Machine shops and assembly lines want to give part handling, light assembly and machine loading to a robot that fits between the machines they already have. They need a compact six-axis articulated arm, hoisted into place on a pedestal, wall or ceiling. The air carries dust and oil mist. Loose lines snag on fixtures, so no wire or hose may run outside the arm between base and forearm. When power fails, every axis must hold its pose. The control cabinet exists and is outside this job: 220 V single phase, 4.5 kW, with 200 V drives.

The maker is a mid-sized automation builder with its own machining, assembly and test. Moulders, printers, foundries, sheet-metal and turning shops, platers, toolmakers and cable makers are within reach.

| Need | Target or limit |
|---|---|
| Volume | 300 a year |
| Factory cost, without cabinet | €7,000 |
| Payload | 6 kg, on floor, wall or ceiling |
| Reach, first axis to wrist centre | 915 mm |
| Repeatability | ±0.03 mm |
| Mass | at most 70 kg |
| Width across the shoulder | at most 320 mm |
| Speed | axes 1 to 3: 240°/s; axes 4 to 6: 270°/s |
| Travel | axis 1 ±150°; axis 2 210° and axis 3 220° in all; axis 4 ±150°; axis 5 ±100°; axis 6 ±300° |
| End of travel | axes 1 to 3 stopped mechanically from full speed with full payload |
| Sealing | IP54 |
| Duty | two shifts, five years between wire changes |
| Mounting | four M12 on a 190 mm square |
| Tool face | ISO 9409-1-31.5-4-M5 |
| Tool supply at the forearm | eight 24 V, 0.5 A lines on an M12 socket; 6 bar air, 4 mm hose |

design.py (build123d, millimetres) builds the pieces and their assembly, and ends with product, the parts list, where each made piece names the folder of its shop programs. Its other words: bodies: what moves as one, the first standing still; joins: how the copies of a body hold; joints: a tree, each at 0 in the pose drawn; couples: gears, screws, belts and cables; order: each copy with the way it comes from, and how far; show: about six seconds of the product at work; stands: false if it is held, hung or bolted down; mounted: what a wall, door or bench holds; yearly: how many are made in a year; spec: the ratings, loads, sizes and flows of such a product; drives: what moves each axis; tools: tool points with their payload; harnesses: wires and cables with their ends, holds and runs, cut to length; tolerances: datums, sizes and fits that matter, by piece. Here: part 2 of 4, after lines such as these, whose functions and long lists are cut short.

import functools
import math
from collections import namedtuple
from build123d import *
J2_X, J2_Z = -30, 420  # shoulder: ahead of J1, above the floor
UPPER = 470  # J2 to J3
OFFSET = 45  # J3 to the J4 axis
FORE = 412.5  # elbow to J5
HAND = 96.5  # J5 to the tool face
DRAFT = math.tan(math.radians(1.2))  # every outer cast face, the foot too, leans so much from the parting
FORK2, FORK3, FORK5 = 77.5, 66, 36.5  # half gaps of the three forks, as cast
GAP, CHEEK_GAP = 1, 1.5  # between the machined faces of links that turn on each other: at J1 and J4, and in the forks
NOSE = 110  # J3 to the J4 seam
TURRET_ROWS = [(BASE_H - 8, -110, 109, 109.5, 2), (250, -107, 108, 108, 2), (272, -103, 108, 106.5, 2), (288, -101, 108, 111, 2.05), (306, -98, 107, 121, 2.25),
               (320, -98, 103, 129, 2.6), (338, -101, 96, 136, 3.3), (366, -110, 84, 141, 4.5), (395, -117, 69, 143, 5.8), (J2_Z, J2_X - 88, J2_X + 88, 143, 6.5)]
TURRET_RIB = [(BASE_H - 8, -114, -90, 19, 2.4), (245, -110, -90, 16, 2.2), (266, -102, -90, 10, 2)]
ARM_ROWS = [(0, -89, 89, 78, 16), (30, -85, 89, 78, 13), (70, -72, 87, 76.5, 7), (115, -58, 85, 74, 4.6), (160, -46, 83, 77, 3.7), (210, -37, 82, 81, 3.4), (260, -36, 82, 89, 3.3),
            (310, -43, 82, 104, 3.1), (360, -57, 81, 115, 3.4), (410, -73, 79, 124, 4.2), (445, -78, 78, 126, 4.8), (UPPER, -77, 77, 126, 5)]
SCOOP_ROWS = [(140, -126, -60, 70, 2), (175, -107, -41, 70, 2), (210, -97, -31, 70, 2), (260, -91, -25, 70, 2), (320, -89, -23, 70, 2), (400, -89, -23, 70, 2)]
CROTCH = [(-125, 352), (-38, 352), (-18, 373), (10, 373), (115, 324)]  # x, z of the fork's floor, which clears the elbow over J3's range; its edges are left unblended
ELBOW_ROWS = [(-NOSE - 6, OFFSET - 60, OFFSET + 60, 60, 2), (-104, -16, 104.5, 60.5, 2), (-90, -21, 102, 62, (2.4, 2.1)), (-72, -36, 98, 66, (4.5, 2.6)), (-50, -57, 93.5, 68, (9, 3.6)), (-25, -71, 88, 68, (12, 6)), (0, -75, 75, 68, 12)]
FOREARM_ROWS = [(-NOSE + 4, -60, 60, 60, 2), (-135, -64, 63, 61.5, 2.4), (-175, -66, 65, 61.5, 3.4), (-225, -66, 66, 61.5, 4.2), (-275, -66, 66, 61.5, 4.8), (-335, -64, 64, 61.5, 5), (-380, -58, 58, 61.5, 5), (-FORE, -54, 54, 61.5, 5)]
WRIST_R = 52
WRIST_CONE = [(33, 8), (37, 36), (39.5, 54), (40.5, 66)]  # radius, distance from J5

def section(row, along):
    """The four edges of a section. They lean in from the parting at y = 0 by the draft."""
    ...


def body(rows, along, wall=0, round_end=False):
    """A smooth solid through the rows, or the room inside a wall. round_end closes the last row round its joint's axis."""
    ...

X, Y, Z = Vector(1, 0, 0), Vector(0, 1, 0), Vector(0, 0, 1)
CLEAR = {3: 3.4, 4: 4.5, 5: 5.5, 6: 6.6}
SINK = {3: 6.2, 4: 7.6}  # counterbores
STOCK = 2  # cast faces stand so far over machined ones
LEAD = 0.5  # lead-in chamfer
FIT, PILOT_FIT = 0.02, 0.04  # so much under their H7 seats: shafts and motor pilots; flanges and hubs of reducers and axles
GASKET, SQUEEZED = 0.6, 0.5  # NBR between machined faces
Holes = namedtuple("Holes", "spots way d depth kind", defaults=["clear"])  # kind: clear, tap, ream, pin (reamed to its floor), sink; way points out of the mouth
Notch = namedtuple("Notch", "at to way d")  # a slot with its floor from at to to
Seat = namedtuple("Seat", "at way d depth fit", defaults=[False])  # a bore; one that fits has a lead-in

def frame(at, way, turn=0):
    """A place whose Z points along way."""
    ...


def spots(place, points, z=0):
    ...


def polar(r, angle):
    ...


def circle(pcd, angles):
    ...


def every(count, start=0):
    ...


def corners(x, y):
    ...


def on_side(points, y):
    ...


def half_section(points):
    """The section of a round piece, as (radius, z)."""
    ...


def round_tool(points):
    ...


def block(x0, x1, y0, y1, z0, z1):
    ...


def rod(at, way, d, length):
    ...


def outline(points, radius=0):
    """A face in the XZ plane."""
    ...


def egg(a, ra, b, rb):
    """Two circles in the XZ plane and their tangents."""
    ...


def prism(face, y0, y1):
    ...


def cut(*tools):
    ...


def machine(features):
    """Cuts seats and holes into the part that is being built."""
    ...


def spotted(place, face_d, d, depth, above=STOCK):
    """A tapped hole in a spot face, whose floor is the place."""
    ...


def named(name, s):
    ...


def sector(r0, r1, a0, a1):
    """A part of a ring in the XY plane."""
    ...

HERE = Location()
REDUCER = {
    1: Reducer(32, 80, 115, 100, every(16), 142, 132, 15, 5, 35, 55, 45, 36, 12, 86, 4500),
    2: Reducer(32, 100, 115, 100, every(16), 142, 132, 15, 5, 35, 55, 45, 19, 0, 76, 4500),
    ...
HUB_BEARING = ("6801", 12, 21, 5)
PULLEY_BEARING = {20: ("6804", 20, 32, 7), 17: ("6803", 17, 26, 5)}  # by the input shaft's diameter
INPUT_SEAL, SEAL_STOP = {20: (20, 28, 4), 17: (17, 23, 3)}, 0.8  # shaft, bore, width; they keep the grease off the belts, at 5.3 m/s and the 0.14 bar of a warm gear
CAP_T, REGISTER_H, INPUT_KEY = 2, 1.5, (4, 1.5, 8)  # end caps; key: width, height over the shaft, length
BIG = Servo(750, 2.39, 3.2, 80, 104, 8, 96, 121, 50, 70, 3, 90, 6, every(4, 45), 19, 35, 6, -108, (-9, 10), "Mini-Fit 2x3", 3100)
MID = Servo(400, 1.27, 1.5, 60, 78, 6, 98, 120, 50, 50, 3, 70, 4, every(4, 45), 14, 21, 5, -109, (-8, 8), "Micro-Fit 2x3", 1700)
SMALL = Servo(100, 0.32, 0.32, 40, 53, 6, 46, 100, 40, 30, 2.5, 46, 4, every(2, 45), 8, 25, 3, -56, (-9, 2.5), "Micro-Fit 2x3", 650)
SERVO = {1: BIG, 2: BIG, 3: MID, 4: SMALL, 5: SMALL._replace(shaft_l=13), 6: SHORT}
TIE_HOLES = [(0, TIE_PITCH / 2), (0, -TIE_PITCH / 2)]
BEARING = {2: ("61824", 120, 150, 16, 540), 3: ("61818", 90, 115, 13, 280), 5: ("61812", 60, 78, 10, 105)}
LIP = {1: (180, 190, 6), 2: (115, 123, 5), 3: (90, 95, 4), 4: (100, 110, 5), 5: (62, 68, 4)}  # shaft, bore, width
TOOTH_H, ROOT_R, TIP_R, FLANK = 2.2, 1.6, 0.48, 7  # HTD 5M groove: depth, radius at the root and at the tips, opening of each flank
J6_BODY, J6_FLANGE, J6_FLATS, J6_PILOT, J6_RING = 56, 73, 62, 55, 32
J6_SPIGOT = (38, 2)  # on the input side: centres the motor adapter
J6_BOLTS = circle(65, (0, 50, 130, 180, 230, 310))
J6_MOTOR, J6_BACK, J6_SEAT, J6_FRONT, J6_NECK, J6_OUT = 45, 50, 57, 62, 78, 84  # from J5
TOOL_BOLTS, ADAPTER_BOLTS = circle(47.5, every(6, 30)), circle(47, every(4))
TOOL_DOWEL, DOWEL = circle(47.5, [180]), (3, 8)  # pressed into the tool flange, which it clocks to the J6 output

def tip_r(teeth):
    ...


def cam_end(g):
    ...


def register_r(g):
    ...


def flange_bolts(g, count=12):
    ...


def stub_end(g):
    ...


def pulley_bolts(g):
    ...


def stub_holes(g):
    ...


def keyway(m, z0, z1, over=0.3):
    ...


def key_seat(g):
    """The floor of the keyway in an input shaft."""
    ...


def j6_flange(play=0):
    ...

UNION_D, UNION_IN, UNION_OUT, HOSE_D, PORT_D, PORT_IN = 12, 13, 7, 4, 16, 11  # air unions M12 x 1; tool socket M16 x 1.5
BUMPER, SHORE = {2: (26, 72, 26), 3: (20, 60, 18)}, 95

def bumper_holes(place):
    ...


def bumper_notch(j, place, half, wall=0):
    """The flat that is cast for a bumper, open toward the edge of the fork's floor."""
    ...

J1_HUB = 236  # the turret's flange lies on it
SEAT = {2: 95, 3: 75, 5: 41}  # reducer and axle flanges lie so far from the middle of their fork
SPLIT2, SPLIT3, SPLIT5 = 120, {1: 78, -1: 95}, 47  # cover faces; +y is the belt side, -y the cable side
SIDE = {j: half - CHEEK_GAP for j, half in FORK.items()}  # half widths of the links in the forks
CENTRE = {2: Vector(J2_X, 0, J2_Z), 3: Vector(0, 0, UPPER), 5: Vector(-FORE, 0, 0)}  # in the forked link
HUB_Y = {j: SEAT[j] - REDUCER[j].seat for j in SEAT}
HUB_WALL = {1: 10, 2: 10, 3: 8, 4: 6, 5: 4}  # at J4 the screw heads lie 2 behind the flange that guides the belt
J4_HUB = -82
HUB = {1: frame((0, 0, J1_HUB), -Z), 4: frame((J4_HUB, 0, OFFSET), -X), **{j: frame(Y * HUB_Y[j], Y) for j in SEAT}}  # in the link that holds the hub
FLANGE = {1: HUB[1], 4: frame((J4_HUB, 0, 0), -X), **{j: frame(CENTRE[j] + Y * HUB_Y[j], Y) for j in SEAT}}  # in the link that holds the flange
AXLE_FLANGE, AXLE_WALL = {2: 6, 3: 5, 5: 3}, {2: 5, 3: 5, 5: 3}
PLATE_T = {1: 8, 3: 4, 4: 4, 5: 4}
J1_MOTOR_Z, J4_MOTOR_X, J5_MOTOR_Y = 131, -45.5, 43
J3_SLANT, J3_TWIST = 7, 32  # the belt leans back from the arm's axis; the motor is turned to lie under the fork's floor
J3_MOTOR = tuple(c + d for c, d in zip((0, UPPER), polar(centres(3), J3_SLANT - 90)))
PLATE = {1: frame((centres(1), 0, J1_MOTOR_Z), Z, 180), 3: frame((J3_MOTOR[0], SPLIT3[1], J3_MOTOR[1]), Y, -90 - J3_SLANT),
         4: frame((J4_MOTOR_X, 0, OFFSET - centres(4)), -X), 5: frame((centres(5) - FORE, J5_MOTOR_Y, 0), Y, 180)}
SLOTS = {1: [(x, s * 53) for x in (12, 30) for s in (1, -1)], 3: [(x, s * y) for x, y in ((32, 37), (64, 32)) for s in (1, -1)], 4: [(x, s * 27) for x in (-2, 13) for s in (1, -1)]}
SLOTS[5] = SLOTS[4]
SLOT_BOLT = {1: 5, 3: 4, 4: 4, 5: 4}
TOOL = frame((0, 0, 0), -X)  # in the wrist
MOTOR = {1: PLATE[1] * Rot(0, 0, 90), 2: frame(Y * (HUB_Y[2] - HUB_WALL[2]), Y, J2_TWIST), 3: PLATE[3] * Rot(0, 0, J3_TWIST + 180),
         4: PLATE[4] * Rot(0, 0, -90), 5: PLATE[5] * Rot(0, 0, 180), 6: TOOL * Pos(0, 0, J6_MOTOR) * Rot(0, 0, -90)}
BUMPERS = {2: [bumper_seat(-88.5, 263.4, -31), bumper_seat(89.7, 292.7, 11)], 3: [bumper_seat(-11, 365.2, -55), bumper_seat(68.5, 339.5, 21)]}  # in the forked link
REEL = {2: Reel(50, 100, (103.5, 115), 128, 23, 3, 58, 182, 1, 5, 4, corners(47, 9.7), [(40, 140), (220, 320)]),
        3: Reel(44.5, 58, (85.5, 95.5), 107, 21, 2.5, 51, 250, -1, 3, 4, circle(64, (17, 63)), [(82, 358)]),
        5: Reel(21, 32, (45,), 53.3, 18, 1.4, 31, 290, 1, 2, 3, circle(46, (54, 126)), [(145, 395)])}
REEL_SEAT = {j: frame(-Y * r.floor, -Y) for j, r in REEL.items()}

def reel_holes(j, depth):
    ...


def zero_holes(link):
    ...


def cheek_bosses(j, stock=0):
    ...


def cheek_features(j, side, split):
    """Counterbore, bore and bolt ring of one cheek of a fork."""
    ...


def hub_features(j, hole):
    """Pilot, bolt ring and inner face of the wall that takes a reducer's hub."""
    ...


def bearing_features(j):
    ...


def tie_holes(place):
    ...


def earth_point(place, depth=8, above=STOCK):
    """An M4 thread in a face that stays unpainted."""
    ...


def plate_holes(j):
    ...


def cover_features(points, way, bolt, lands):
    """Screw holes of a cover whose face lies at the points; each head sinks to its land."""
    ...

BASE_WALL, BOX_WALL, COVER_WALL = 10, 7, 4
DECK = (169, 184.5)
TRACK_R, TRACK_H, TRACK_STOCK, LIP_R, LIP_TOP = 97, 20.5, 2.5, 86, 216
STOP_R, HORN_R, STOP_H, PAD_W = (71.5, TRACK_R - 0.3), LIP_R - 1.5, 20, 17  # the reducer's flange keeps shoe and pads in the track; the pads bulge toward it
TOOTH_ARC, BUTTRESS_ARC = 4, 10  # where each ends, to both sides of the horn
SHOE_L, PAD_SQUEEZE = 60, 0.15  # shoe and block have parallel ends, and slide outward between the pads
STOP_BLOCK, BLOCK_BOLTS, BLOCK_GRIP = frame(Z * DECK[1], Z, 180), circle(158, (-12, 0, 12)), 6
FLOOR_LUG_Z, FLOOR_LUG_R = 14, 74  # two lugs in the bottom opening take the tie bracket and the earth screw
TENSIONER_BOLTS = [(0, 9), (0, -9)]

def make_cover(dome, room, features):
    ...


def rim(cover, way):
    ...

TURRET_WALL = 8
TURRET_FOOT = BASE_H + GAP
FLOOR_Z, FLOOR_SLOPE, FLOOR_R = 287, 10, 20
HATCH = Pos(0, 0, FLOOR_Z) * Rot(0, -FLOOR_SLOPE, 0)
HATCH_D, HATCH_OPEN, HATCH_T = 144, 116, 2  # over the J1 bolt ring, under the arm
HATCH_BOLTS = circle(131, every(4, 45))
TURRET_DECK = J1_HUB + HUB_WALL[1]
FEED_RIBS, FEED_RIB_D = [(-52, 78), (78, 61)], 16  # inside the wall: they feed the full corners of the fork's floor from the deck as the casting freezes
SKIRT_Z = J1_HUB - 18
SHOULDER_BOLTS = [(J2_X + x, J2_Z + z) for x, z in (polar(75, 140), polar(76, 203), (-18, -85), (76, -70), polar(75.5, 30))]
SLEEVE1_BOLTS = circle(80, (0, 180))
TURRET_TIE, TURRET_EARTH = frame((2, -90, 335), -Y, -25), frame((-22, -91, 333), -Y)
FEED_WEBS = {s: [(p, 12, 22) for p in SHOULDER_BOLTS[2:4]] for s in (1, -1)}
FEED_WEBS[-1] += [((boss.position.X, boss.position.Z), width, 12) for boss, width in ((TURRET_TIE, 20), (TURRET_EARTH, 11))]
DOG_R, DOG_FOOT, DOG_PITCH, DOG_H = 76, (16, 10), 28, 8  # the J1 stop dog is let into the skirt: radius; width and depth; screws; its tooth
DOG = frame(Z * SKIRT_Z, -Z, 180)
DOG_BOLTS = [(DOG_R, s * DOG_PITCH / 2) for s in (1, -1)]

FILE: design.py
TURRET_UNDER = {**hub_features(1, 70), "dog pocket": Notch(*spots(DOG, DOG_BOLTS, -DOG_FOOT[1]), -Z, DOG_FOOT[0] + 0.2), "dog screws": Holes(spots(DOG, DOG_BOLTS, -DOG_FOOT[1]), -Z, 5, 13, "tap"),
                "sleeve screws": Holes(spots(HERE, SLEEVE1_BOLTS, J1_HUB), -Z, 3, 12, "tap")}
TURRET_SIDE = {s: {**cheek_features(2, s, SPLIT2), "cover screws": Holes(on_side(SHOULDER_BOLTS, s * SPLIT2), Y * s, 4, 8, "tap")} for s in (1, -1)}
TURRET_TOP = {"hatch screws": Holes(spots(HATCH, HATCH_BOLTS), HATCH.z_axis.direction, 4, 9.5, "tap"), **{f"bumper {k + 1}": bumper_holes(place) for k, place in enumerate(BUMPERS[2])}, **zero_holes("turret")}
TURRET_SIDE[-1] |= {"tie bracket": tie_holes(TURRET_TIE), **earth_point(TURRET_EARTH)}


def turret_gap(wall=0, stock=0):
    """The fork: its floor blends into the cheeks, but for the seats of the hatch and the bumpers."""
    gap = block(-300, 300, -FORK2 - wall, FORK2 + wall, -wall, 400)
    gap = gap.fillet(wall + 3 if wall else FLOOR_R, gap.edges().filter_by(Axis.X).group_by(Axis.Z)[0])
    gap = (gap + rod((0, 0, 0), Z, HATCH_D + 4, FLOOR_R + 1)).moved(HATCH)
    return gap if wall else gap + [bumper_notch(2, place, 55) for place in BUMPERS[2]] - cheek_bosses(2, stock)


@functools.cache
def turret_skin():
    return body(TURRET_ROWS, "z", round_end=True)


@functools.cache
def turret_room():
    """Open from the J1 flange to both cheeks"""
    with BuildPart() as part:
        add(body(TURRET_ROWS, "z", TURRET_WALL) & block(-200, 200, -SPLIT2 - 4, SPLIT2 + 4, TURRET_DECK + STOCK, 385))
        cut(turret_gap(TURRET_WALL), rod(TURRET_TIE.position, Y, 24, 10), rod(TURRET_EARTH.position - Y * STOCK, Y, 12, 13))
        cut(block(-200, -72, -99, 99, 0, 280), bumper_notch(2, BUMPERS[2][1], 70, 14))
        add(rod(Z * 260, Z, HATCH_OPEN, 50))
        for s in (1, -1):
            cut(rod(CENTRE[2] + Y * s * FORK2, Y * s, REDUCER[2].flange + 12, 25), [rod(p, Y * s, 13, 50) for p in on_side(SHOULDER_BOLTS[2:4], s * 80)])
            cut([rod((x, s * y, TURRET_DECK), Z, FEED_RIB_D, FLOOR_Z - TURRET_DECK) for x, y in FEED_RIBS])
            cut([prism(egg(boss, width / 2, (J2_X, J2_Z), width / 2), s * FORK2, s * (FORK2 + height)) for boss, width, height in FEED_WEBS[s]])
    return part.part


def stop_layers(name):
    """The dog on the turret, or the shoe or the block in the base, as outlines with the heights at which they begin and end."""
    if name == "dog":
        foot = Pos(DOG_R, 0) * SlotCenterToCenter(DOG_PITCH, DOG_FOOT[0], 90).face()
        return [(foot, -DOG_FOOT[1], 0), (sector(DOG_R - 7, DOG_R + 7.5, -TOOTH_ARC, TOOTH_ARC), 0, DOG_H)]
    heights = (STOP_H, SKIRT_Z - DOG_H - 2 - DECK[1], SKIRT_Z - 2 - DECK[1])
    horn = [(sector(STOP_R[0], HORN_R, -arc, arc), low, high) for arc, low, high in zip((BUTTRESS_ARC, TOOTH_ARC), heights, heights[1:])]
    return [((sector(*STOP_R, -45, 45) & Rectangle(2 * TRACK_R, SHOE_L)).face(), 0, STOP_H), *horn * (name == "shoe")]


STOP_HOLES = {"dog": {"counterbores": Holes(spots(HERE, DOG_BOLTS), Z, 9.5, 5.5, "sink"), "screw holes": Holes(spots(HERE, DOG_BOLTS, -5.5), Z, CLEAR[5], 5)}, "shoe": {},
              "block": {"counterbores": Holes(spots(HERE, BLOCK_BOLTS, STOP_H), Z, 11, STOP_H - BLOCK_GRIP, "sink"), "screw holes": Holes(spots(HERE, BLOCK_BOLTS, BLOCK_GRIP), Z, CLEAR[6], BLOCK_GRIP + 0.5)}}


def make_stop(name):
    layers = stop_layers(name)
    with BuildPart() as part:
        for face, low, high in layers:
            extrude(face.moved(Pos(0, 0, low)), high - low, dir=Z)
        machine(STOP_HOLES[name])
    return part.part


def make_stop_pad():
    """A quarter of the track, less half a shoe. Drawn free, a little too long at each end."""
    with BuildPart() as part:
        with BuildSketch():
            Circle(TRACK_R)
            Circle(TRACK_R - PAD_W, mode=Mode.SUBTRACT)
            with Locations((-PAD_SQUEEZE, SHOE_L / 2 - PAD_SQUEEZE)):
                Rectangle(2 * TRACK_R, TRACK_R, align=Align.MIN, mode=Mode.INTERSECT)
        extrude(amount=STOP_H / 2, both=True)
    return part.part


def make_turret():
    with BuildPart() as part:
        add(turret_skin())
        add(body(TURRET_RIB, "z"))
        add(block(-200, 200, -SPLIT2, SPLIT2, TURRET_FOOT, 600), mode=Mode.INTERSECT)
        r = LIP[1][0] / 2
        revolve(half_section([(0, SKIRT_Z), (r - 1, SKIRT_Z), (r, SKIRT_Z + 1), (r, J1_HUB), (0, J1_HUB)]), Axis.Z)
        cut(turret_gap(), turret_room())
        for features in (TURRET_UNDER, TURRET_SIDE[1], TURRET_SIDE[-1], TURRET_TOP):
            machine(features)
    return part.part


SHOULDER_COVER = {s: cover_features(on_side(SHOULDER_BOLTS, s * (SPLIT2 + SQUEEZED)), Y * s, 4, [4.5] * 5) for s in (1, -1)}
RIM_LAND = 1  # the dome would run out in a feather edge, so its rim is milled square to this height


def beyond(y):
    return block(-600, 600, y, math.copysign(200, y), -200, 700)


def sided(shape, side):
    return shape if side > 0 else shape.mirror(Plane.XZ)


def shoulder_cover(side):
    room = body(TURRET_ROWS, "z", COVER_WALL, True) & beyond(SPLIT2 - 5)
    return sided(turret_skin() & beyond(SPLIT2 + SQUEEZED), side), sided(room, side), SHOULDER_COVER[side]


def shoulder_outline(side):
    return sided(rim(turret_skin() & beyond(SPLIT2 + SQUEEZED + RIM_LAND), Y), side)


def make_shoulder_cover(side):
    cover, plan = make_cover(*shoulder_cover(side)), shoulder_outline(side)
    with BuildPart() as part:
        add(cover)
        add(prism(plan, -30, 30), mode=Mode.INTERSECT)
    return part.part


# ---------------------------------------------------------------- upper arm
ARM_WALL = 7
ARM_FLAT = 115  # the sides are faced up to here
BAY = {1: (J3_MOTOR, 50), -1: ((10, 401), 55)}  # the lower end of each elbow cover; the belt side is longer
BAY_TOP = {1: 84, -1: 79}
# In front of and behind each elbow cover its step would run out in a feather edge, so it is milled down to a land of about 1: z and y of the crest
CRESTS = {1: {-1: [(298, 87.5), (308, 82), (321, 80), (348, 79), (374, 80), (398, 82), (408, 80.5), (414, SPLIT3[1])], 1: [(303, 91.5), (318, 86), (332, 85), (352, 82.5), (369, SPLIT3[1])]},
          -1: {-1: [(380, 109), (392, 108), (408, 107.5), (421, 104), (431, SPLIT3[-1])], 1: [(374, 107.5), (386, 103), (403, 100), (417, SPLIT3[-1])]}}
CREST_RUN_OUT = 15
ELBOW_BOLTS = {1: [(-44, 514), (44, 514), (-57, 432), (60, 438), (-6.5, 293), (48, 298.5)], -1: [(-44, 514), (44, 514), (-53, 428), (60, 440), (-18, 369), (47, 380)]}
ARM_SIDE = {s: {**cheek_features(3, s, SPLIT3[s]), "cover screws": Holes(on_side(ELBOW_BOLTS[s], s * SPLIT3[s]), Y * s, 4, 8 if s > 0 else 9, "tap")} for s in (1, -1)}
ARM_SIDE[1] |= {**hub_features(2, BIG.pilot), "motor bolts": Holes(spots(HUB[2], circle(BIG.pcd, BIG.bolts)), Y, BIG.bolt, 12, "tap"), "motor plate": plate_holes(3)}
BAY_FLOOR = 79
ARM_TIE, RAIL = frame((-19, -BAY_FLOOR, 391), -Y, 45), frame((24, -BAY_FLOOR, 398), -Y, -90)
ARM_EARTH = frame((44, -BAY_FLOOR - 1, 402), -Y)
EAR = (42.5, 14, 12)  # two ears beside the J2 motor carry the reel: where they begin, half width, thickness
EAR_RIB = (73, 8)  # a rib along the barrel feeds each ear and the bearing's ring from the hub wall as the casting freezes: where it begins, half width
ARM_RIB = (137, 8, 16, 70, 116)  # behind the places that land on the J2 bumpers: z, thickness; middle, depth and width of its window
ARM_SIDE[-1] |= {**bearing_features(2), "tie bracket": tie_holes(ARM_TIE), "cable rail": tie_holes(RAIL), **earth_point(ARM_EARTH),
                 "reel face": Seat(REEL_SEAT[2].position - Y * STOCK, -Y, 112, STOCK), "reel screws": reel_holes(2, 8.5),
                 "driver holes": Holes(spots(REEL_SEAT[2], circle(REDUCER[2].hub_pcd, (0, 180))), -Y, 10, EAR[2] + 0.5)}
# Thread for a DIN 580 M10 eyebolt (230 kg), which is taken out for work. With J2 37 degrees forward and the forearm folded, it lies over the centre of mass
EYE, EYE_BOSS = frame((81, 0, 264), X), (22, 28)
ARM_BACK = named("eyebolt", spotted(EYE, 26, 10, 20, 3))
ARM_JIG = {**{f"bumper {k + 1}": bumper_holes(place) for k, place in enumerate(BUMPERS[3])}, **zero_holes("upper arm")}
SEAM = [(89, 8, SIDE[2]), (100, 10, SIDE[2]), (120, 13, 74), (160, 17, 77), (210, 20, 81), (260, 20, 89), (310, 17, 104), (350, 13, 113)]  # z, x, y of the strip's middle
STRIP_W, STRIP_T, STRIP_PLAY = 3, 1.5, 0.6
STRIP_FLARE = [(89, 11), (95, 5.5), (104, 2.8), (120, STRIP_W / 2)]


def bay_outline(side, less=0):
    return egg((0, UPPER), BAY_TOP[side] - less, BAY[side][0], BAY[side][1] - less)


def crest(side, end):
    line = Edge.make_spline([Vector(0, side * y, z) for z, y in CRESTS[side][end]])
    return Wire([line, Edge.make_line(line @ 1, line @ 1 + Z * CREST_RUN_OUT)])


def over_crest(side, end):
    line, out = crest(side, end), Y * side * 30
    return Solid.extrude(Face(Wire([*line.edges(), *Wire.make_polygon([line @ 1, line @ 1 + out, line @ 0 + out, line @ 0], False).edges()])), X * end * 120)


def seam_layer(low, high):
    """A layer that follows the arm's side."""
    floor, top = (Edge.make_spline([Vector(-20, y + lift, z) for z, _, y in [(80, 0, SEAM[0][2]), *SEAM[1:], (360, 0, 115)]]) for lift in (low, high))
    return Solid.extrude(Face(Wire([floor, top, Edge.make_line(floor @ 0, top @ 0), Edge.make_line(floor @ 1, top @ 1)])), X * 60)


def seam_body(play, rise):
    """The strip along the arm's side, or with play and rise its groove."""
    def middle(z):
        a, b = next((a, b) for a, b in zip(SEAM, SEAM[1:]) if z <= b[0])
        return a[1] + (b[1] - a[1]) * (z - a[0]) / (b[0] - a[0])
    sides = [[Edge.make_spline([Vector(middle(z) + s * (w + play), 0, z - play * (k == 0)) for k, (z, w) in enumerate(STRIP_FLARE)]),
              Edge.make_spline([Vector(x + s * (STRIP_W / 2 + play), 0, z) for z, x, _ in SEAM[2:]])] for s in (1, -1)]
    plan = Face(Wire([*sides[0], *sides[1], Edge.make_line(sides[0][0] @ 0, sides[1][0] @ 0), Edge.make_line(sides[0][1] @ 1, sides[1][1] @ 1)]))
    return prism(plan, 60, 130) & seam_layer(-STRIP_T, rise)


def make_strip(side):
    with BuildPart() as part:
        add(seam_body(0, 0))
        cut(prism(bay_outline(side, -0.3), 0, 200))
        if side < 0:
            mirror(about=Plane.XZ, mode=Mode.REPLACE)
    return part.part


def crotch_outline(wall=0):
    face = half_section([(x, z - wall * 1.15) for x, z in CROTCH] + [(CROTCH[-1][0], 580), (CROTCH[0][0], 580)])
    return face.fillet_2d(24 - wall, [v for v in face.vertices() if -100 < v.X < 100])


@functools.cache
def arm_gap(wall=0, cheek=0):
    """The fork and the scoop that the forearm folds into."""
    half = FORK3 + cheek
    return (body(SCOOP_ROWS, "z", -wall) + prism(crotch_outline(wall), -99, 99)) & block(-200, 200, -half, half, 0, 600)


def arm_fork(stock=0):
    return arm_gap() + [bumper_notch(3, place, BUMPER[3][1] / 2 + 3) for place in BUMPERS[3]] - cheek_bosses(3, stock)


@functools.cache
def arm_skin():
    trunk = body(ARM_ROWS, "z", round_end=True)
    start = section((*ARM_ROWS[0], ARM_ROWS[0][4]), "z")
    return Solid(Shell([*(f for f in trunk.faces() if f.geom_type != GeomType.PLANE), *(Face.revolve(e, 180, Axis.Y) for e in (start[0], start[3]))])).fix()


@functools.cache
def arm_room():
    """Motor rooms, windows and the cable way to the elbow"""
    inside = HUB_Y[2] - HUB_WALL[2] - STOCK
    with BuildPart() as part:
        add(body(ARM_ROWS, "z", ARM_WALL) & block(-200, 200, -200, 200, 20, 380))
        add(rod(Y * -66, Y, 160, 128))
        cut(arm_gap(5, 7), block(-200, 200, FORK3 + 1, 200, 268, 400), block(-200, 200, -88, -200, 335, 400))
        cut([bumper_notch(3, place, BUMPER[3][1] / 2 + 9, 8) for place in BUMPERS[3]], rod(EYE.position, -X, *EYE_BOSS))
        cut(rod(Y * 62, Y, 200, 30), rod(Y * inside, Y, 130, 30), rod(Y * -53, -Y, 166, 30))
        add([rod(Y * -50, -Y, 141, 32), rod(Y * 40, Y, BIG.pilot - 2 * STOCK, 42)])
        cut([block(*sorted((s * EAR[0], s * 90)), -REEL[2].floor - STOCK, EAR[2] - REEL[2].floor, -EAR[1], EAR[1]) for s in (1, -1)])
        cut([block(*sorted((s * 72, s * 90)), -60, -REEL[2].floor, -EAR[1], EAR[1]) for s in (1, -1)])
        cut([block(*sorted((s * EAR_RIB[0], s * 90)), -REEL[2].floor, SIDE[2], -EAR_RIB[1], EAR_RIB[1]) for s in (1, -1)])
        with BuildSketch(Plane.XY.offset(ARM_RIB[0])):
            Rectangle(240, 240)
            with Locations((ARM_RIB[2], 0)):
                RectangleRounded(*ARM_RIB[3:], 24, mode=Mode.SUBTRACT)
        extrude(amount=ARM_RIB[1] / 2, both=True, mode=Mode.SUBTRACT)
        with BuildSketch(Plane(MOTOR[3]).offset(-20)):
            with Locations((1.5, 0)):  # the motor passes with its plugs in
                RectangleRounded(MID.size + 8, MID.size + 5, 12)
        extrude(amount=25)
        bay = prism(egg((0, UPPER), 52, BAY[-1][0], 45), -BAY_FLOOR, -SPLIT3[-1] - 5)
        add(bay - [rod(p, -Y, 13, 40) for p in on_side(ELBOW_BOLTS[-1], -70)] - rod(ARM_EARTH.position - Y * STOCK, Y, 12, 9))
        add(prism(outline([(-6, 320), (36, 320), (36, 388), (-6, 388)], 8), -72, -87))
    return part.part


def make_upper_arm():
    with BuildPart() as part:
        add(arm_skin())
        cut(arm_fork())
        for s in (1, -1):
            cut(block(-200, 200, s * SIDE[2], s * 200, -200, ARM_FLAT), prism(bay_outline(s), s * SPLIT3[s], s * 200), sided(seam_body(STRIP_PLAY, 4), s))
            cut([over_crest(s, end) for end in (1, -1)])
        cut(arm_room())
        for features in (ARM_SIDE[1], ARM_SIDE[-1], ARM_BACK, ARM_JIG):
            machine(features)
    return part.part


ELBOW_LANDS = {1: [13, 13, 13, 13, 3, 3], -1: [3] * 6}
ELBOW_COVER = {s: cover_features(on_side(ELBOW_BOLTS[s], s * (SPLIT3[s] + SQUEEZED)), Y * s, 4, ELBOW_LANDS[s]) for s in (1, -1)}


def bay_plug(side, less, below):
    return Solid.make_loft([bay_outline(side, less + DRAFT * h).outer_wire().moved(Pos(0, side * (SPLIT3[side] + SQUEEZED + h), 0)) for h in (-below, 60)], True)


def elbow_cover(side):
    return arm_skin() & bay_plug(side, 0.5, 0), body(ARM_ROWS, "z", COVER_WALL, True) & bay_plug(side, 4.6, 5), ELBOW_COVER[side]


# ---------------------------------------------------------------- elbow housing
ELBOW_WALL = 5
BACK_TILT, BACK_OFF, BACK_HALF, BACK_OPEN = 40, 36, 42, 35  # the back cover
BACK_WAY = Vector(polar(1, BACK_TILT)[0], 0, polar(1, BACK_TILT)[1])
BACK = frame(BACK_WAY * BACK_OFF, BACK_WAY)  # x runs down the slope
BACK_BOLTS = [(x, s * 30) for x in (-66, 54) for s in (1, -1)]
ELBOW_EARTH = frame(BACK_WAY * 28 - Y * REEL[3].floor, -Y, BACK_TILT)  # between the reel's feet, on a lug of the back cover's rim
CARRIER_BOLTS = [(4, s * 29.5) for s in (1, -1)]  # in two bosses of that rim
ELBOW_SIDE = {1: hub_features(3, 60), -1: {**bearing_features(3), "reel face": Seat(ELBOW_EARTH.position - Y * STOCK, -Y, 42, STOCK), "reel screws": reel_holes(3, 11),
                                           "earth thread": Holes([ELBOW_EARTH.position], -Y, 4, 11, "tap")}}
HEAD_FACE, HEAD_FACE_R, HEAD_FACE_END = ELBOW_SIDE[1].pop("back face"), 18, BACK_OFF - 3  # the face for the J3 hub's screw heads stops short of the back cover's seat
ELBOW_NOSE = {"seal seat": Seat(Vector(-NOSE, 0, OFFSET), -X, LIP[4][1], 6, True), "spigot clearance": Seat(Vector(-NOSE, 0, OFFSET), -X, LIP[4][0] + 2, 9),
              "screw clearance": Seat(Vector(-NOSE, 0, OFFSET), -X, 92, NOSE + J4_HUB - 4), **hub_features(4, 44)}
ELBOW_BACK = {"cover screws": Holes(spots(BACK, BACK_BOLTS), BACK_WAY, 3, 6, "tap"), "plug carrier": Holes(spots(BACK, CARRIER_BOLTS), BACK_WAY, 3, 6, "tap")}
ELBOW_PADS = {"motor plate": plate_holes(4), **zero_holes("elbow")}
J4_PAD = (21, 35, -18, 10)  # y from, to; z from, to


@functools.cache
def elbow_skin():
    return body(ELBOW_ROWS, "x", round_end=True)


def back_notch(lift=0, half=BACK_HALF):
    return block(-150, 150, -half, half, lift, 80).moved(BACK)


def head_face():
    """A circle with a flat toward the back cover."""
    face = (Plane.XZ * Rot(0, 0, 180) * Circle(HEAD_FACE.d / 2) - back_notch(HEAD_FACE_END - BACK_OFF)).face()
    return face.fillet_2d(HEAD_FACE_R, face.edges().filter_by(GeomType.LINE)[0].vertices())


@functools.cache
def elbow_room():
    """J4 motor room between the bulkhead and the back cover"""
    bulkhead, wall = J4_HUB + HUB_WALL[4] + STOCK, HUB_Y[3] - HUB_WALL[3] - STOCK
    with BuildPart() as part:
        add(body(ELBOW_ROWS, "x", ELBOW_WALL, True) & block(bulkhead, 99, -47, wall, -99, 120))
        cut(back_notch(-5, 60))
        with BuildSketch(Plane(BACK).offset(-8)):
            with Locations((-10, 0)):
                RectangleRounded(136, 2 * BACK_OPEN, 26)
        extrude(amount=14)
        cut([rod(p, -BACK_WAY, 9, 9) for p in spots(BACK, BACK_BOLTS)], [block(x - 4.5, x + 4.5, 0.85 * y, 1.3 * y, -9, 0).moved(BACK) for x, y in CARRIER_BOLTS])
        cut([block(-80, J4_MOTOR_X - PLATE_T[4] + STOCK, s * J4_PAD[0], s * J4_PAD[1], *J4_PAD[2:]) for s in (1, -1)])
        add([rod(Y * -44, -Y, 109, 28), rod(Y * 30, Y, 48, 42), rod((-60, 0, OFFSET), -X, 40, 58)])
        cut(block(-6, 7, -18, 18, BACK_OPEN - REEL[3].floor, STOCK).moved(ELBOW_EARTH))
    return part.part


def make_elbow_housing():
    half, pad, heads = SIDE[3], J4_MOTOR_X - PLATE_T[4], prism(head_face(), HEAD_FACE.at.Y, HEAD_FACE.at.Y + HEAD_FACE.depth)
    with BuildPart() as part:
        add(elbow_skin())
        add(block(-NOSE, 99, -half, half, -99, 120), mode=Mode.INTERSECT)
        cut(back_notch(), elbow_room(), heads, block(pad, pad + 3, -J4_PAD[1] - 0.5, J4_PAD[1] + 0.5, J4_PAD[2] - 0.5, J4_PAD[3] + 0.5))
        for features in (ELBOW_SIDE[1], ELBOW_SIDE[-1], ELBOW_NOSE, ELBOW_BACK, ELBOW_PADS):
            machine(features)
    return part.part


BACK_COVER = cover_features(spots(BACK, BACK_BOLTS, SQUEEZED), BACK_WAY, 3, [2.5] * 4)


def back_plug(half, low):
    return Solid.extrude(Face(Wire.make_polygon([(-150, s * (half - DRAFT * h), low + h) for s, h in ((1, 0), (1, 60), (-1, 60), (-1, 0))])), X * 300).moved(BACK)


def back_cover():
    return elbow_skin() & back_plug(BACK_HALF - 0.6, SQUEEZED), body(ELBOW_ROWS, "x", COVER_WALL, True) & back_plug(BACK_OPEN + 1.5, -5), BACK_COVER


# ---------------------------------------------------------------- forearm
FOREARM_WALL, COVER5_WALL = 5, 3.4
FORK5_END, COVER5_END = -340, -266
ROOT = J4_HUB - REDUCER[4].length  # the J4 flange lies here
SPIGOT_X = J4_HUB - REDUCER[4].seat
FOREARM_BOLTS = [(-FORE - 44.5, 0), *((x, s * z) for x, z in ((-422, 43.5), (-338, 52), (-273, 53)) for s in (1, -1))]
WINDOW5 = [(-335, -40), (-279, -40), (-279, 40), (-335, 40)]
SLEEVE4 = frame((ROOT - 7, 0, 0), X)
SLEEVE4_BOLTS = circle(36, (0, 180))
FOREARM_TIE, WINDOW_TIE = frame((50 - FORE, -SPLIT5, 29), -Y, 160), frame((-294, -SPLIT5, 45), -Y, -90)
FOREARM_SIDE = {s: {**cheek_features(5, s, SPLIT5), "cover screws": Holes(on_side(FOREARM_BOLTS, s * SPLIT5), Y * s, 3, 6.5, "tap")} for s in (1, -1)}
FOREARM_EARTH = frame((-289, SPLIT5, 46), Y)
FOREARM_SIDE[1] |= {"motor plate": plate_holes(5), "earth thread": Holes([FOREARM_EARTH.position], Y, 4, 11.5, "tap")}
FINGER_TIE = 18  # along the tie bar; the tie passes under it in a spot face
FOREARM_SIDE[-1] |= {"tie finger": tie_holes(FOREARM_TIE), "tie relief": Holes(spots(FOREARM_TIE, [(FINGER_TIE, 0)]), -Y, 14, 3, "sink"), "plug carrier": tie_holes(WINDOW_TIE)}
TOOL_PORT, AIR_PORT = frame((-215, 60.5, 0), Y), frame((-243, 60.5, 0), Y)  # for the gripper, on the belt side
FOREARM_SIDE[1] |= {**named("tool socket", spotted(TOOL_PORT, 24, PORT_D, 11)), **named("air", spotted(AIR_PORT, 18, UNION_D, 11))}
FOREARM_ROOT = {"flange seat": Seat(X * SPIGOT_X, X, REDUCER[4].flange, SPIGOT_X - ROOT, True), "sleeve seat": Seat(X * ROOT, X, 45, 7, True), "cable hole": Seat(X * ROOT, X, 24, 17),
                "flange bolts": Holes(spots(FLANGE[4], flange_bolts(REDUCER[4]), REDUCER[4].length), X, 3, 9, "tap"), "sleeve screws": Holes(spots(SLEEVE4, SLEEVE4_BOLTS), X, 3, 6, "tap")}
LEDGE5 = (-336, -296, 22.5, 36)  # x from, to; z from, to


@functools.cache
def forearm_skin():
    return body(FOREARM_ROWS, "x", round_end=True)


def forearm_gap(stock=0):
    gap = block(-520, FORK5_END, -FORK5, FORK5, -95, 95)
    return gap.fillet(4, gap.edges().filter_by(Axis.Z).group_by(Axis.X)[-1]) - cheek_bosses(5, stock)


@functools.cache
def forearm_room():
    """J5 motor room, with a window under each cover"""
    with BuildPart() as part:
        add(body(FOREARM_ROWS, "x", FOREARM_WALL) & block(FORK5_END + 5.5, ROOT - 16, -99, 99, -99, 99))
        for s in (1, -1):
            cut(block(-400, COVER5_END + 6, s * (SPLIT5 - 10), s * 99, -99, 99))
        cut(prism(egg((TOOL_PORT.position.X, 0), 14, (AIR_PORT.position.X, 0), 12), TOOL_PORT.position.Y - 7, 70))
        add(prism(outline(WINDOW5, 8), -SPLIT5 - 5, SPLIT5 + 5))
        for s in (1, -1):
            cut(block(*LEDGE5[:2], J5_MOTOR_Y - 11, J5_MOTOR_Y - 1, *sorted((s * LEDGE5[2], s * 70))), block(*LEDGE5[:2], J5_MOTOR_Y - 2, J5_MOTOR_Y + STOCK, *sorted((s * LEDGE5[2], s * LEDGE5[3]))) & block(-329.5, 0, 0, 99, -99, 99))
    return part.part


def cover5_step(side):
    return block(-600, COVER5_END, side * SPLIT5, side * 99, -99, 99)

def make_forearm():
    r = LIP[4][0] / 2
    with BuildPart() as part:
        add(forearm_skin())
        add(block(-600, -NOSE - GAP, -99, 99, -99, 99), mode=Mode.INTERSECT)
        add(round_tool([(0, -12), (r, -12), (r, -1), (r - 1, 0), (0, 0)]).moved(frame(X * SPIGOT_X, X)))
        cut(forearm_gap(), [cover5_step(s) for s in (1, -1)], forearm_room(), block(-330, LEDGE5[1] + 0.5, J5_MOTOR_Y, J5_MOTOR_Y + 3, -LEDGE5[3] - 0.5, LEDGE5[3] + 0.5))
        for features in (FOREARM_SIDE[1], FOREARM_SIDE[-1], FOREARM_ROOT, zero_holes("forearm")):
            machine(features)
    return part.part


FOREARM_COVER = {s: cover_features(on_side(FOREARM_BOLTS, s * (SPLIT5 + SQUEEZED)), Y * s, 3, [2.5] * 7) for s in (1, -1)}
FOREARM_COVER[1]["pulley relief"] = Seat(CENTRE[5] + Y * 56, -Y, 46, 2.6)
FOREARM_COVER[1]["flange relief"] = Seat(CENTRE[5] + Y * (SPLIT5 + SQUEEZED), -Y, REDUCER[5].flange + 1, 5)  # keeps the cast bosses off the flange cap and its screws
FOREARM_COVER[-1]["motor relief"] = Seat(Vector(PLATE[5].position.X, -56, 0), Y, 56, 2.6)


def cover5_plug(end, low):
    return Solid.extrude(Face(Wire.make_polygon([(-600, low, -99), (end, low, -99), (end - 30 * DRAFT, low + 30, -99), (-600, low + 30, -99)])), Z * 198)


def forearm_cover(side):
    room = body(FOREARM_ROWS, "x", COVER5_WALL, True) & cover5_plug(COVER5_END - 5, SPLIT5 - 5)
    return sided(forearm_skin() & cover5_plug(COVER5_END - 0.4, SPLIT5 + SQUEEZED), side), sided(room, side), FOREARM_COVER[side]


# ---------------------------------------------------------------- wrist
WRIST_SIDE = {1: hub_features(5, 36), -1: bearing_features(5)}
# A ledge beside the J6 motor takes the reel and the earth screw, all within the axle's bore: its half width, and its section as (y, z)
WRIST_LEDGE = 18.5, [(-REEL[5].floor - STOCK, 15), (-14, 15), (-7, 22), (-7, WRIST_R), (-REEL[5].floor - STOCK, WRIST_R)]
WRIST_EARTH = frame((0, -REEL[5].floor, 22.5), -Y, 90)
WRIST_SIDE[-1] |= {"reel face": Seat(REEL_SEAT[5].position - Y * STOCK, -Y, 68, STOCK), "reel screws": reel_holes(5, 5.5), "earth thread": Holes([WRIST_EARTH.position], -Y, 4, 8, "tap"),
                   "driver holes": Holes(spots(REEL_SEAT[5], circle(REDUCER[5].hub_pcd, REDUCER[5].hub_bolts[1:3])), -Y, 6.2, 14.5)}
WRIST_NOSE = {"reducer seat": Seat(X * -J6_SEAT, -X, J6_PILOT, 17, True), "reducer bolts": Holes(spots(TOOL, J6_BOLTS, J6_SEAT), -X, 3, 6.5, "tap")}


@functools.cache
def wrist_skin():
    flank = Edge.make_spline([Vector(r, 0, z) for r, z in WRIST_CONE])
    half = SIDE[5] + STOCK
    with BuildPart() as part:
        add(Solid.revolve(Face(Wire([flank, *Wire.make_polygon([flank @ 1, (0, 0, WRIST_CONE[-1][1]), (0, 0, WRIST_CONE[0][1]), flank @ 0], close=False).edges()])), 360, Axis.Z).moved(TOOL * Rot(0, 0, 90)))
        add(round_tool([(0, -half), (WRIST_R - DRAFT * half, -half), (WRIST_R, 0), (WRIST_R - DRAFT * half, half), (0, half)]).moved(frame((0, 0, 0), Y)))
    return part.part


@functools.cache
def wrist_room():
    """J6 motor room"""
    with BuildPart() as part:
        add([rod(Y * -21.5, Y, 2 * (WRIST_R - COVER_WALL), 21.5 + HUB_Y[5] - HUB_WALL[5] - STOCK), rod((0, 0, 0), -Y, 71, 40), rod((0, 0, 0), Y, 30, 40), rod(X * -42, -X, J6_PILOT - 2 * STOCK, 26)])
        with BuildSketch(Plane(TOOL)):
            RectangleRounded(SMALL.size + 3, SMALL.size + 3, 4)
        extrude(amount=J6_MOTOR)
        with BuildSketch(Plane.YZ):
            Polygon(*WRIST_LEDGE[1], align=None)
        extrude(amount=WRIST_LEDGE[0], both=True, mode=Mode.SUBTRACT)
    return part.part


def make_wrist_housing():
    half = SIDE[5]
    with BuildPart() as part:
        add(wrist_skin())
        add(block(-J6_FRONT, 99, -half, half, -99, 99), mode=Mode.INTERSECT)
        cut(wrist_room())
        extrude(j6_flange(0.2).moved(TOOL * Pos(0, 0, J6_SEAT)), 10, mode=Mode.SUBTRACT)
        for features in (WRIST_SIDE[1], WRIST_SIDE[-1], WRIST_NOSE, zero_holes("wrist")):
            machine(features)
    return part.part


# ---------------------------------------------------------------- turned pieces
# Each is its outside and its inside, as (radius, z) with z rising, and its holes.
Turned = namedtuple("Turned", "outside inside holes", defaults=[{}])


def make_turned(t):
    with BuildPart() as part:
        revolve(half_section([*t.outside, *reversed(t.inside)]), Axis.Z)
        machine(t.holes)
    return part.part


def bored(r, z0, z1, lead=LEAD):
    return [(r + lead, z0), (r, z0 + lead), (r, z1 - lead), (r + lead, z1)]


def axle(j):
    """Hollow stub axle: the bearing floats on it and the wires pass through it"""
    g, r, top = REDUCER[j], BEARING[j][1] / 2 - FIT / 2, AXLE_FLANGE[j]
    shoulder, rim_r = SIDE[j] + 0.5 - SEAT[j], g.flange / 2 - PILOT_FIT / 2
    tip = SIDE[j] - BEARING[j][3] - SEAT[j]
    outside = [(r - 1, tip), (r, tip + 1), (r, shoulder), (r + 1.2, shoulder), (r + 1.2, 0), (rim_r - LEAD, 0), (rim_r, LEAD), (rim_r, top - LEAD), (rim_r - LEAD, top)]
    return Turned(outside, bored(BEARING[j][1] / 2 - AXLE_WALL[j], tip, top, 0.3 * AXLE_WALL[j]), {"bolt holes": Holes(spots(HERE, flange_bolts(g, 6), top), Z, CLEAR[g.bolt], top + 0.5)})


def input_shaft(j, stock=0):
    """Of an open gear set: its collar lies between the wave generator and the pulley's bearing; the seal's track is hard and ground"""
    g = REDUCER[j]
    slim, seat, track, collar = HUB_BEARING[1] / 2 - FIT / 2, g.shaft / 2 + 0.003 + stock, g.shaft / 2 - FIT / 2 + stock, g.shaft / 2 + 1.4
    tip, bearing, seal, end = CAP_T - HUB_BEARING[3], pulley_bearing_z(g), input_seal_z(g), stub_end(g)
    outside = [(slim - LEAD, tip), (slim, tip + LEAD), (slim, cam_end(g)), (collar, cam_end(g)), (collar, bearing), (seat, bearing), (seat, seal - 0.2), (track, seal), (track, end - LEAD), (track - LEAD, end)]
    return Turned(outside, [(0, tip), (0, end)], {"pulley screws": stub_holes(g)})


def input_seal_z(g):
    return g.length + CAP_T - SEAL_STOP - INPUT_SEAL[g.shaft][2]


def pulley_bearing_z(g):
    return input_seal_z(g) - 0.2 - PULLEY_BEARING[g.shaft][3]


def shaft_keyway(g):
    wide, _, length = INPUT_KEY
    return Notch(*spots(key_seat(g), [(s * (length - wide) / 2, 0) for s in (1, -1)]), X, wide)


def make_input_shaft(j):
    with BuildPart() as part:
        add(make_turned(input_shaft(j)))
        machine([shaft_keyway(REDUCER[j])])
    return part.part


def flange_cap(j):
    """Shuts an open gear set on the belt side, and carries the pulley's bearing and the shaft seal; the flange screws pass through it"""
    g = REDUCER[j]
    (_, _, outer, width), seal = PULLEY_BEARING[g.shaft], INPUT_SEAL[g.shaft][1] / 2
    seat, shoulder = outer / 2 - 0.005, pulley_bearing_z(g) + width
    low, top, pilot, rim_r, step = pulley_bearing_z(g) + 0.3, g.length + CAP_T, register_r(g) - FIT / 2, g.flange / 2 - 0.2, g.length - REGISTER_H + 0.2
    outside = [(seat + 3, low), (seat + 3, step), (pilot - 0.3, step), (pilot, step + 0.3), (pilot, g.length), (rim_r, g.length), (rim_r, top)]
    inside = [(seat + 0.3, low), (seat, low + 0.3), (seat, shoulder), (seal + 0.3, shoulder), (seal, shoulder + 0.3), (seal, top - SEAL_STOP), (seal - 1.5, top - SEAL_STOP), (seal - 1.5, top)]
    return Turned(outside, inside, {"bolt holes": Holes(spots(HERE, flange_bolts(g), top), Z, CLEAR[g.bolt], CAP_T + 0.5)})


def hub_cap(j):
    """Pressed into the wall behind the hub; its blind bore carries the inner end of the input shaft"""
    r, (_, _, outside, width) = {3: ELBOW_SIDE, 5: WRIST_SIDE}[j][1]["centre hole"].d / 2 + 0.03, HUB_BEARING
    seat, low, shoulder = outside / 2 - 0.004, -HUB_WALL[j] - 1, CAP_T - width
    inside = [(0, low), (0, shoulder - LEAD), (outside / 2 - 1.5, shoulder - LEAD), (outside / 2 - 1.5, shoulder), (seat, shoulder), (seat, CAP_T - 0.3), (seat + 0.3, CAP_T)]
    return Turned([(r - LEAD, low), (r, low + LEAD), (r, 0), (r + 1.2, 0), (r + 1.2, CAP_T)], inside)


# ISO 9409-1-31.5-4-M5. The pilot stands 6 over the step that takes the screw heads; a tool centres on it or in the 20 H7 recess.
TOOL_STEP = HAND - 6
TOOL_FLANGE = Turned([(27.5, J6_OUT), (28, J6_OUT + LEAD), (28, TOOL_STEP - LEAD), (27.5, TOOL_STEP), (19.99, TOOL_STEP), (19.99, HAND - 0.3), (19.69, HAND)], bored(10, J6_OUT, HAND),
                     {"counterbores": Holes(spots(HERE, TOOL_BOLTS, TOOL_STEP), Z, SINK[3], 3.3, "sink"), "bolt holes": Holes(spots(HERE, TOOL_BOLTS, TOOL_STEP - 3.3), Z, CLEAR[3], 4),
                      "tool threads": Holes(spots(HERE, circle(31.5, every(4, 45)), HAND), Z, 5, HAND - J6_OUT + 2, "tap"), "pin hole": Holes(spots(HERE, circle(31.5, [0]), HAND), Z, 5, HAND - J6_OUT + 1, "ream"),
                      "dowel hole": Holes(spots(HERE, TOOL_DOWEL, TOOL_STEP), Z, DOWEL[0] - FIT, 7.5, "ream")})
ADAPTER_FLOOR = J6_BACK - J6_SPIGOT[1] - 0.05
ADAPTER = Turned([(26.9, J6_MOTOR), (27.4, J6_MOTOR + LEAD), (27.4, J6_BACK - LEAD), (26.9, J6_BACK)],
                 [*bored(SMALL.pilot / 2, J6_MOTOR, ADAPTER_FLOOR, 0.3), (J6_SPIGOT[0] / 2, ADAPTER_FLOOR), *bored(J6_SPIGOT[0] / 2, ADAPTER_FLOOR, J6_BACK, 0.3)[2:]],
                 {"bolt holes": Holes(spots(HERE, ADAPTER_BOLTS, J6_BACK), Z, CLEAR[3], 6.5), "motor threads": Holes(spots(Rot(0, 0, -90), circle(SMALL.pcd, SMALL.bolts), J6_BACK), Z, 4, 7.5, "tap")})
SLEEVE1_LOW = 146 - TURRET_DECK
J1_SLEEVE = Turned([(16.5, SLEEVE1_LOW), (17, SLEEVE1_LOW + LEAD), (17, -5), (34.4, -5), (34.9, -4.5), (34.9, 0), (44.5, 0), (44.5, 3.5), (44, 4)], bored(15, SLEEVE1_LOW, 4, 1),
                   {"screw holes": Holes(spots(HERE, SLEEVE1_BOLTS, 4), Z, CLEAR[3], 4.5)})
J4_SLEEVE = Turned([(10.5, -20), (11, -19.5), (11, 0), (21.9, 0), (22.4, LEAD), (22.4, 3), (9.5, 3), (9.5, 66.7), (9.2, 67)], [(9.5, -20), (8, -17), (8, 65), (8.7, 67)],
                   {"screw holes": Holes(spots(HERE, SLEEVE4_BOLTS), -Z, CLEAR[3], 3.5)})

# Pulleys: z of the hub's end and of the teeth; the flange lies at the far end (1) or next to the hub (-1), so that the two of a belt guide it from both sides.
Pulley = namedtuple("Pulley", "teeth hub low start end flange")
MOTOR_PULLEY = {1: Pulley(36, 36, 8, 20, 34, -1), 3: Pulley(20, 26, 3.5, 10, 20, -1), 4: Pulley(15, 20, 6, 14, 25, -1), 5: Pulley(24, 0, 5, 6, 13, -1)}  # from the motor's face
INPUT_PULLEY = {1: Pulley(36, 52, -4, 4, 18, -1), 3: Pulley(20, 0, -5.5, -5.5, 5, 1), 4: Pulley(30, 0, -2, -1, 10, -1), 5: Pulley(24, 0, -2, -2, 5, 1)}  # from the shaft's end
WEB, RIM = 3.5, 1.7
SET_SCREW = {1: (5, 6), 3: (3, 4), 4: (3, 4), 5: (3, 4)}


def pulley_outside(p):
    r = tip_r(p.teeth)
    if p.flange > 0:
        return [(p.hub / 2, p.low), (p.hub / 2, p.start)] * bool(p.hub) + [(r, p.start), (r, p.end), (r + RIM, p.end), (r + RIM, p.end + 1)]
    return [(p.hub / 2, p.low), (p.hub / 2, p.start - 1)] * bool(p.hub) + [(r + RIM, p.start - 1), (r + RIM, p.start), (r, p.start), (r, p.end)]


def set_screw_hole(j):
    """In the hub, or without one in the root of a groove."""
    p, m = MOTOR_PULLEY[j], SERVO[j]
    r, z = (p.hub / 2, (p.low + p.start - 1) / 2) if p.hub else (tip_r(p.teeth) - TOOTH_H / 2, (p.start + p.end - 1) / 2)
    return Holes([Vector(r, 0, z)], X, SET_SCREW[j][0], r - m.shaft / 2 + 2, "tap")


def motor_pulley(j):
    outside = pulley_outside(MOTOR_PULLEY[j])
    return Turned(outside, bored(SERVO[j].shaft / 2, outside[0][1], outside[-1][1], 0.3), {"set screw": set_screw_hole(j)})


def input_pulley(j):
    g, outside = REDUCER[j], pulley_outside(INPUT_PULLEY[j])
    low, high, r, hole, pocket = outside[0][1], outside[-1][1], g.shaft / 2, max(g.bore - 0.8, 6) / 2, math.hypot(*pulley_bolts(g)[0]) + 3.25
    return Turned(outside, [(r + 0.3, low), (r, low + 0.3), (r, 0), (hole, 0), (hole, WEB), (pocket, WEB), (pocket, high)], {"screw holes": Holes(spots(HERE, pulley_bolts(g), WEB), Z, 3.2, WEB + 0.05, "sink")})


def groove(teeth):
    """One HTD 5M groove, open toward +x."""
    r, centre = tip_r(teeth), tip_r(teeth) - TOOTH_H + ROOT_R
    (x, y), (dx, dy) = polar(ROOT_R, 90 + FLANK), polar(2, FLANK)
    root = Edge.make_three_point_arc((centre + x, y), (centre - ROOT_R, 0), (centre + x, -y))
    gap = Face(Wire([root, *Wire.make_polygon([root @ 1, (centre + x + dx, -y - dy), (centre + x + dx, y + dy), root @ 0], close=False).edges()]))
    blank = (Face(Wire.make_circle(r)).rotate(Axis.Z, 180) - gap).face()
    blank = blank.fillet_2d(TIP_R, blank.vertices().sort_by(Axis.X)[-2:])
    return (sector(centre - 2, r + 3, -175 / teeth, 175 / teeth) - blank).face()


def make_pulley(j, on_motor):
    p = (MOTOR_PULLEY if on_motor else INPUT_PULLEY)[j]
    gap = groove(p.teeth)
    with BuildPart() as part:
        add(make_turned(motor_pulley(j) if on_motor else input_pulley(j)))
        with BuildSketch(Plane.XY.offset(p.start)):
            with PolarLocations(0, p.teeth):
                add(gap)
        extrude(amount=p.end - p.start, mode=Mode.SUBTRACT)
        if on_motor:
            cut(keyway(SERVO[j], 0, 40))
    return part.part


# ---------------------------------------------------------------- plates and brackets
PLATE_SIZE = {1: (-40, 38, 126), 3: (-38, 74, 86), 4: (-22, 22, 68)}  # from, to, width
SLOT_TRAVEL = 3


def plate_features(j):
    m, t = SERVO[j], PLATE_T[j]
    return {"pilot": Seat(Z * 0, -Z, m.pilot, t + 0.5, True), "motor threads": Holes(spots(Rot(0, 0, J3_TWIST * (j == 3)), circle(m.pcd, every(4, 45))), -Z, m.bolt, t + 2, "tap")}


def plate_outline(j):
    low, high, wide = PLATE_SIZE[j]
    with BuildSketch() as sketch:
        if j == 1:
            Polygon(*((x, s * y) for s in (1, -1) for x, y in ((high, wide / 2), (0, wide / 2), (-20, 39), (low + 4, 39), (low, 33))[::s]), align=None)
            fillet(sketch.vertices(), 4)
        elif j == 3:
            RectangleRounded(MID.size + 6, MID.size + 6, 14, J3_TWIST)
            with Locations((high / 2, 0)):
                RectangleRounded(high, wide, 10)
        else:
            RectangleRounded(high - low, wide, 4)
        with Locations(SLOTS[j]):
            SlotCenterToCenter(SLOT_TRAVEL, CLEAR[SLOT_BOLT[j]] + 0.5 * (j == 1), mode=Mode.SUBTRACT)
    return sketch.face()


def make_motor_plate(j):
    with BuildPart() as part:
        extrude(plate_outline(j), PLATE_T[j], dir=Z)
        machine(plate_features(j))
    return part.part


TENSIONER_SIZE, JACK_Z = (12, 28, 12), 6
JACK_L, JACK_FLATS, JACK_HEAD, JACK_NUT = 30, 7, 2.8, 3.2  # ISO 4017 M4 with its ISO 4032 lock nut
TENSIONER_HOLES = {"bolt holes": Holes(spots(HERE, TENSIONER_BOLTS, TENSIONER_SIZE[2]), Z, CLEAR[4], TENSIONER_SIZE[2] + 0.3), "jack screw": Holes([Vector(-TENSIONER_SIZE[0] / 2, 0, JACK_Z)], -X, 4, TENSIONER_SIZE[0] + 1.5, "tap")}


def make_tensioner():
    with BuildPart() as part:
        Box(*TENSIONER_SIZE, align=(Align.CENTER, Align.CENTER, Align.MIN))
        machine(TENSIONER_HOLES)
    return part.part


# Bent brackets: the foot lies on z = 0 with its two screws at the origin; the leg rises at x = reach and ends in a head that keeps the ties on.
SHEET, FOOT_BACK, FOOT_W, HEAD_L = 1.5, 5, 22, 3
Bracket = namedtuple("Bracket", "t reach height wide head slots", defaults=[()])  # the bend's radius is the thickness
BRACKET = {"Tie bracket": Bracket(2, 9, 30, 16, 20, (9, 17.5)), "Base tie bracket": Bracket(3, FLOOR_LUG_R - 1.5, 42, 16, 22), "Battery tray": Bracket(SHEET, 9, 118, 22, 72)}
TIE_SLOT = (5, 2)
BOARD_SIZE, BOARD_T, BOARD_LIFT, BOARD_Z = (72, 70), 1.6, 6, 82
BOARD_HOLES = corners(BOARD_SIZE[0] / 2 - 4.5, BOARD_SIZE[1] / 2 - 4.5)
BOARD = frame((BRACKET["Battery tray"].reach + SHEET - BOARD_LIFT, 0, BOARD_Z), -X)  # on the tray
HOLDERS = [(-26, -17), (-26, 1.5)]  # plus pins
STANDOFF_D = 4.2
TIE_BAR_L, RAIL_L, RAIL_T = 26, 116, 3
DRIVER_D = 8.4  # screw and key pass the webs of a reel
# The J2 reel's bridge (half of it) and tongue, as (across, above its floor).
BRIDGE_Z, SOLE_T = (24, 29), 2
BRIDGE = [(28, BRIDGE_Z[0]), (28, 0), (52, 0), (52, REEL[2].foot), (41, REEL[2].foot), (33, BRIDGE_Z[1])]
TONGUE = [(10, BRIDGE_Z[0]), (26, BRIDGE_Z[0]), (36, 14), (36, 0), (41, 0), (41, 16), (28, BRIDGE_Z[1]), (10, BRIDGE_Z[1])]
# Plug carriers: the receptacles latch in the windows of a panel. No two plugs of a carrier are alike. Each is its kind, x and z.
PANEL_PLUG = {"Micro-Fit 2x3": (9.9, 6.9), "Micro-Fit 2x4": (12.9, 6.9), "DF11 2x4": (10, 5), "DF11 2x5": (12, 5), "DF11 2x7": (16, 5)}
CARRIER_T, PANEL_T, ELBOW_PANEL_Y, FOREARM_PANEL_Y = 3, 4, -5, -26
ELBOW_PANEL = [(-35, 13), (30, 13), (32, 20), (32, 57), (19, 57), (12, 35), (-35, 35)]
ELBOW_PLUGS = {"J5 pair": ("Micro-Fit 2x3", -26, 20.5), "J6 pair": ("Micro-Fit 2x4", -10, 20.5), "encoder pair": ("DF11 2x7", -10, 29.5), "tool pair": ("DF11 2x4", -27, 29.5)}
ELBOW_UNION = (10, 25)
SHELF5 = (-329, -284, -32, 29, 34.5, 38.5)
FOREARM_PLUGS = {"wrist power": ("Micro-Fit 2x4", -320, 29.5), "wrist signal": ("DF11 2x4", -306, 29.5), "tool lines": ("DF11 2x5", -292.5, 29.5)}
J4_TIE_X, J4_TIE_Y = (26, -296), 16  # the wires twist between these ties, in the elbow and in the forearm


def leg_outline(name):
    """Half of a bracket's leg above its bend, as (across, up)."""
    b = BRACKET[name]
    neck = b.height - (BOARD_SIZE[0] if name == "Battery tray" else HEAD_L)
    return [(b.wide / 2, 2 * b.t), (b.wide / 2, neck), (b.head / 2, neck), (b.head / 2, b.height)]


def leg_holes(name):
    return [(y, BOARD_Z + x) for x, y in BOARD_HOLES] * (name == "Battery tray")


def foot_outline(wide, end):
    return [(-FOOT_BACK, FOOT_W / 2), *[(FOOT_BACK, FOOT_W / 2), (FOOT_BACK, wide / 2)] * (wide < FOOT_W), (end, wide / 2)]


def flat_foot(half):
    with BuildSketch() as sketch:
        Polygon(*((x, -y) for x, y in half), *reversed(half), align=None)
        with Locations(TIE_HOLES):
            Circle(CLEAR[3] / 2, mode=Mode.SUBTRACT)
    return sketch.face()


def make_bracket(name):
    b, half = BRACKET[name], leg_outline(name)
    with BuildPart() as part:
        extrude(flat_foot(foot_outline(b.wide, b.reach - b.t)), b.t, dir=Z)
        revolve(part.faces().sort_by(Axis.X)[-1], Axis((b.reach - b.t, 0, 2 * b.t), -Y), 90)
        with BuildSketch(Plane.YZ.offset(b.reach)):
            Polygon(*half, *((-y, z) for y, z in reversed(half)), align=None)
            for hole in leg_holes(name):
                with Locations(hole):
                    Circle(STANDOFF_D / 2, mode=Mode.SUBTRACT)
            for height in b.slots:
                with Locations((0, height)):
                    SlotOverall(*TIE_SLOT, mode=Mode.SUBTRACT)
        extrude(amount=b.t)
    return part.part


def make_tie_bar(length, thickness=SHEET):
    with BuildPart() as part:
        extrude(flat_foot([*foot_outline(8, length - HEAD_L), (length - HEAD_L, 6.5), (length, 6.5)]), thickness, dir=Z)
    return part.part


def reel_foot_holes(r):
    return Holes(spots(HERE, r.bolts, r.foot), Z, CLEAR[r.bolt], r.foot + 0.5)


def reel_sole(play=0):
    """The J2 reel's sole, which is bonded with epoxy into a recess across its bridge."""
    x, y = REEL[2].drum + 2 + play, EAR[1] + play
    return block(-x, x, -y, y, BRIDGE_Z[1] - SOLE_T, BRIDGE_Z[1])


def make_reel_bridge():
    """Spans the J2 motor's back; its tongue leads the wires up into the arm."""
    with BuildPart() as part:
        with BuildSketch(Plane.XZ):
            Polygon(*BRIDGE, *((-x, z) for x, z in reversed(BRIDGE)), align=None)
        extrude(amount=EAR[1], both=True)
        with BuildSketch(Plane.YZ):
            Polygon(*TONGUE, align=None)
        extrude(amount=6, both=True)
        cut(reel_sole(0.2))
        machine([reel_foot_holes(REEL[2])])
    return part.part
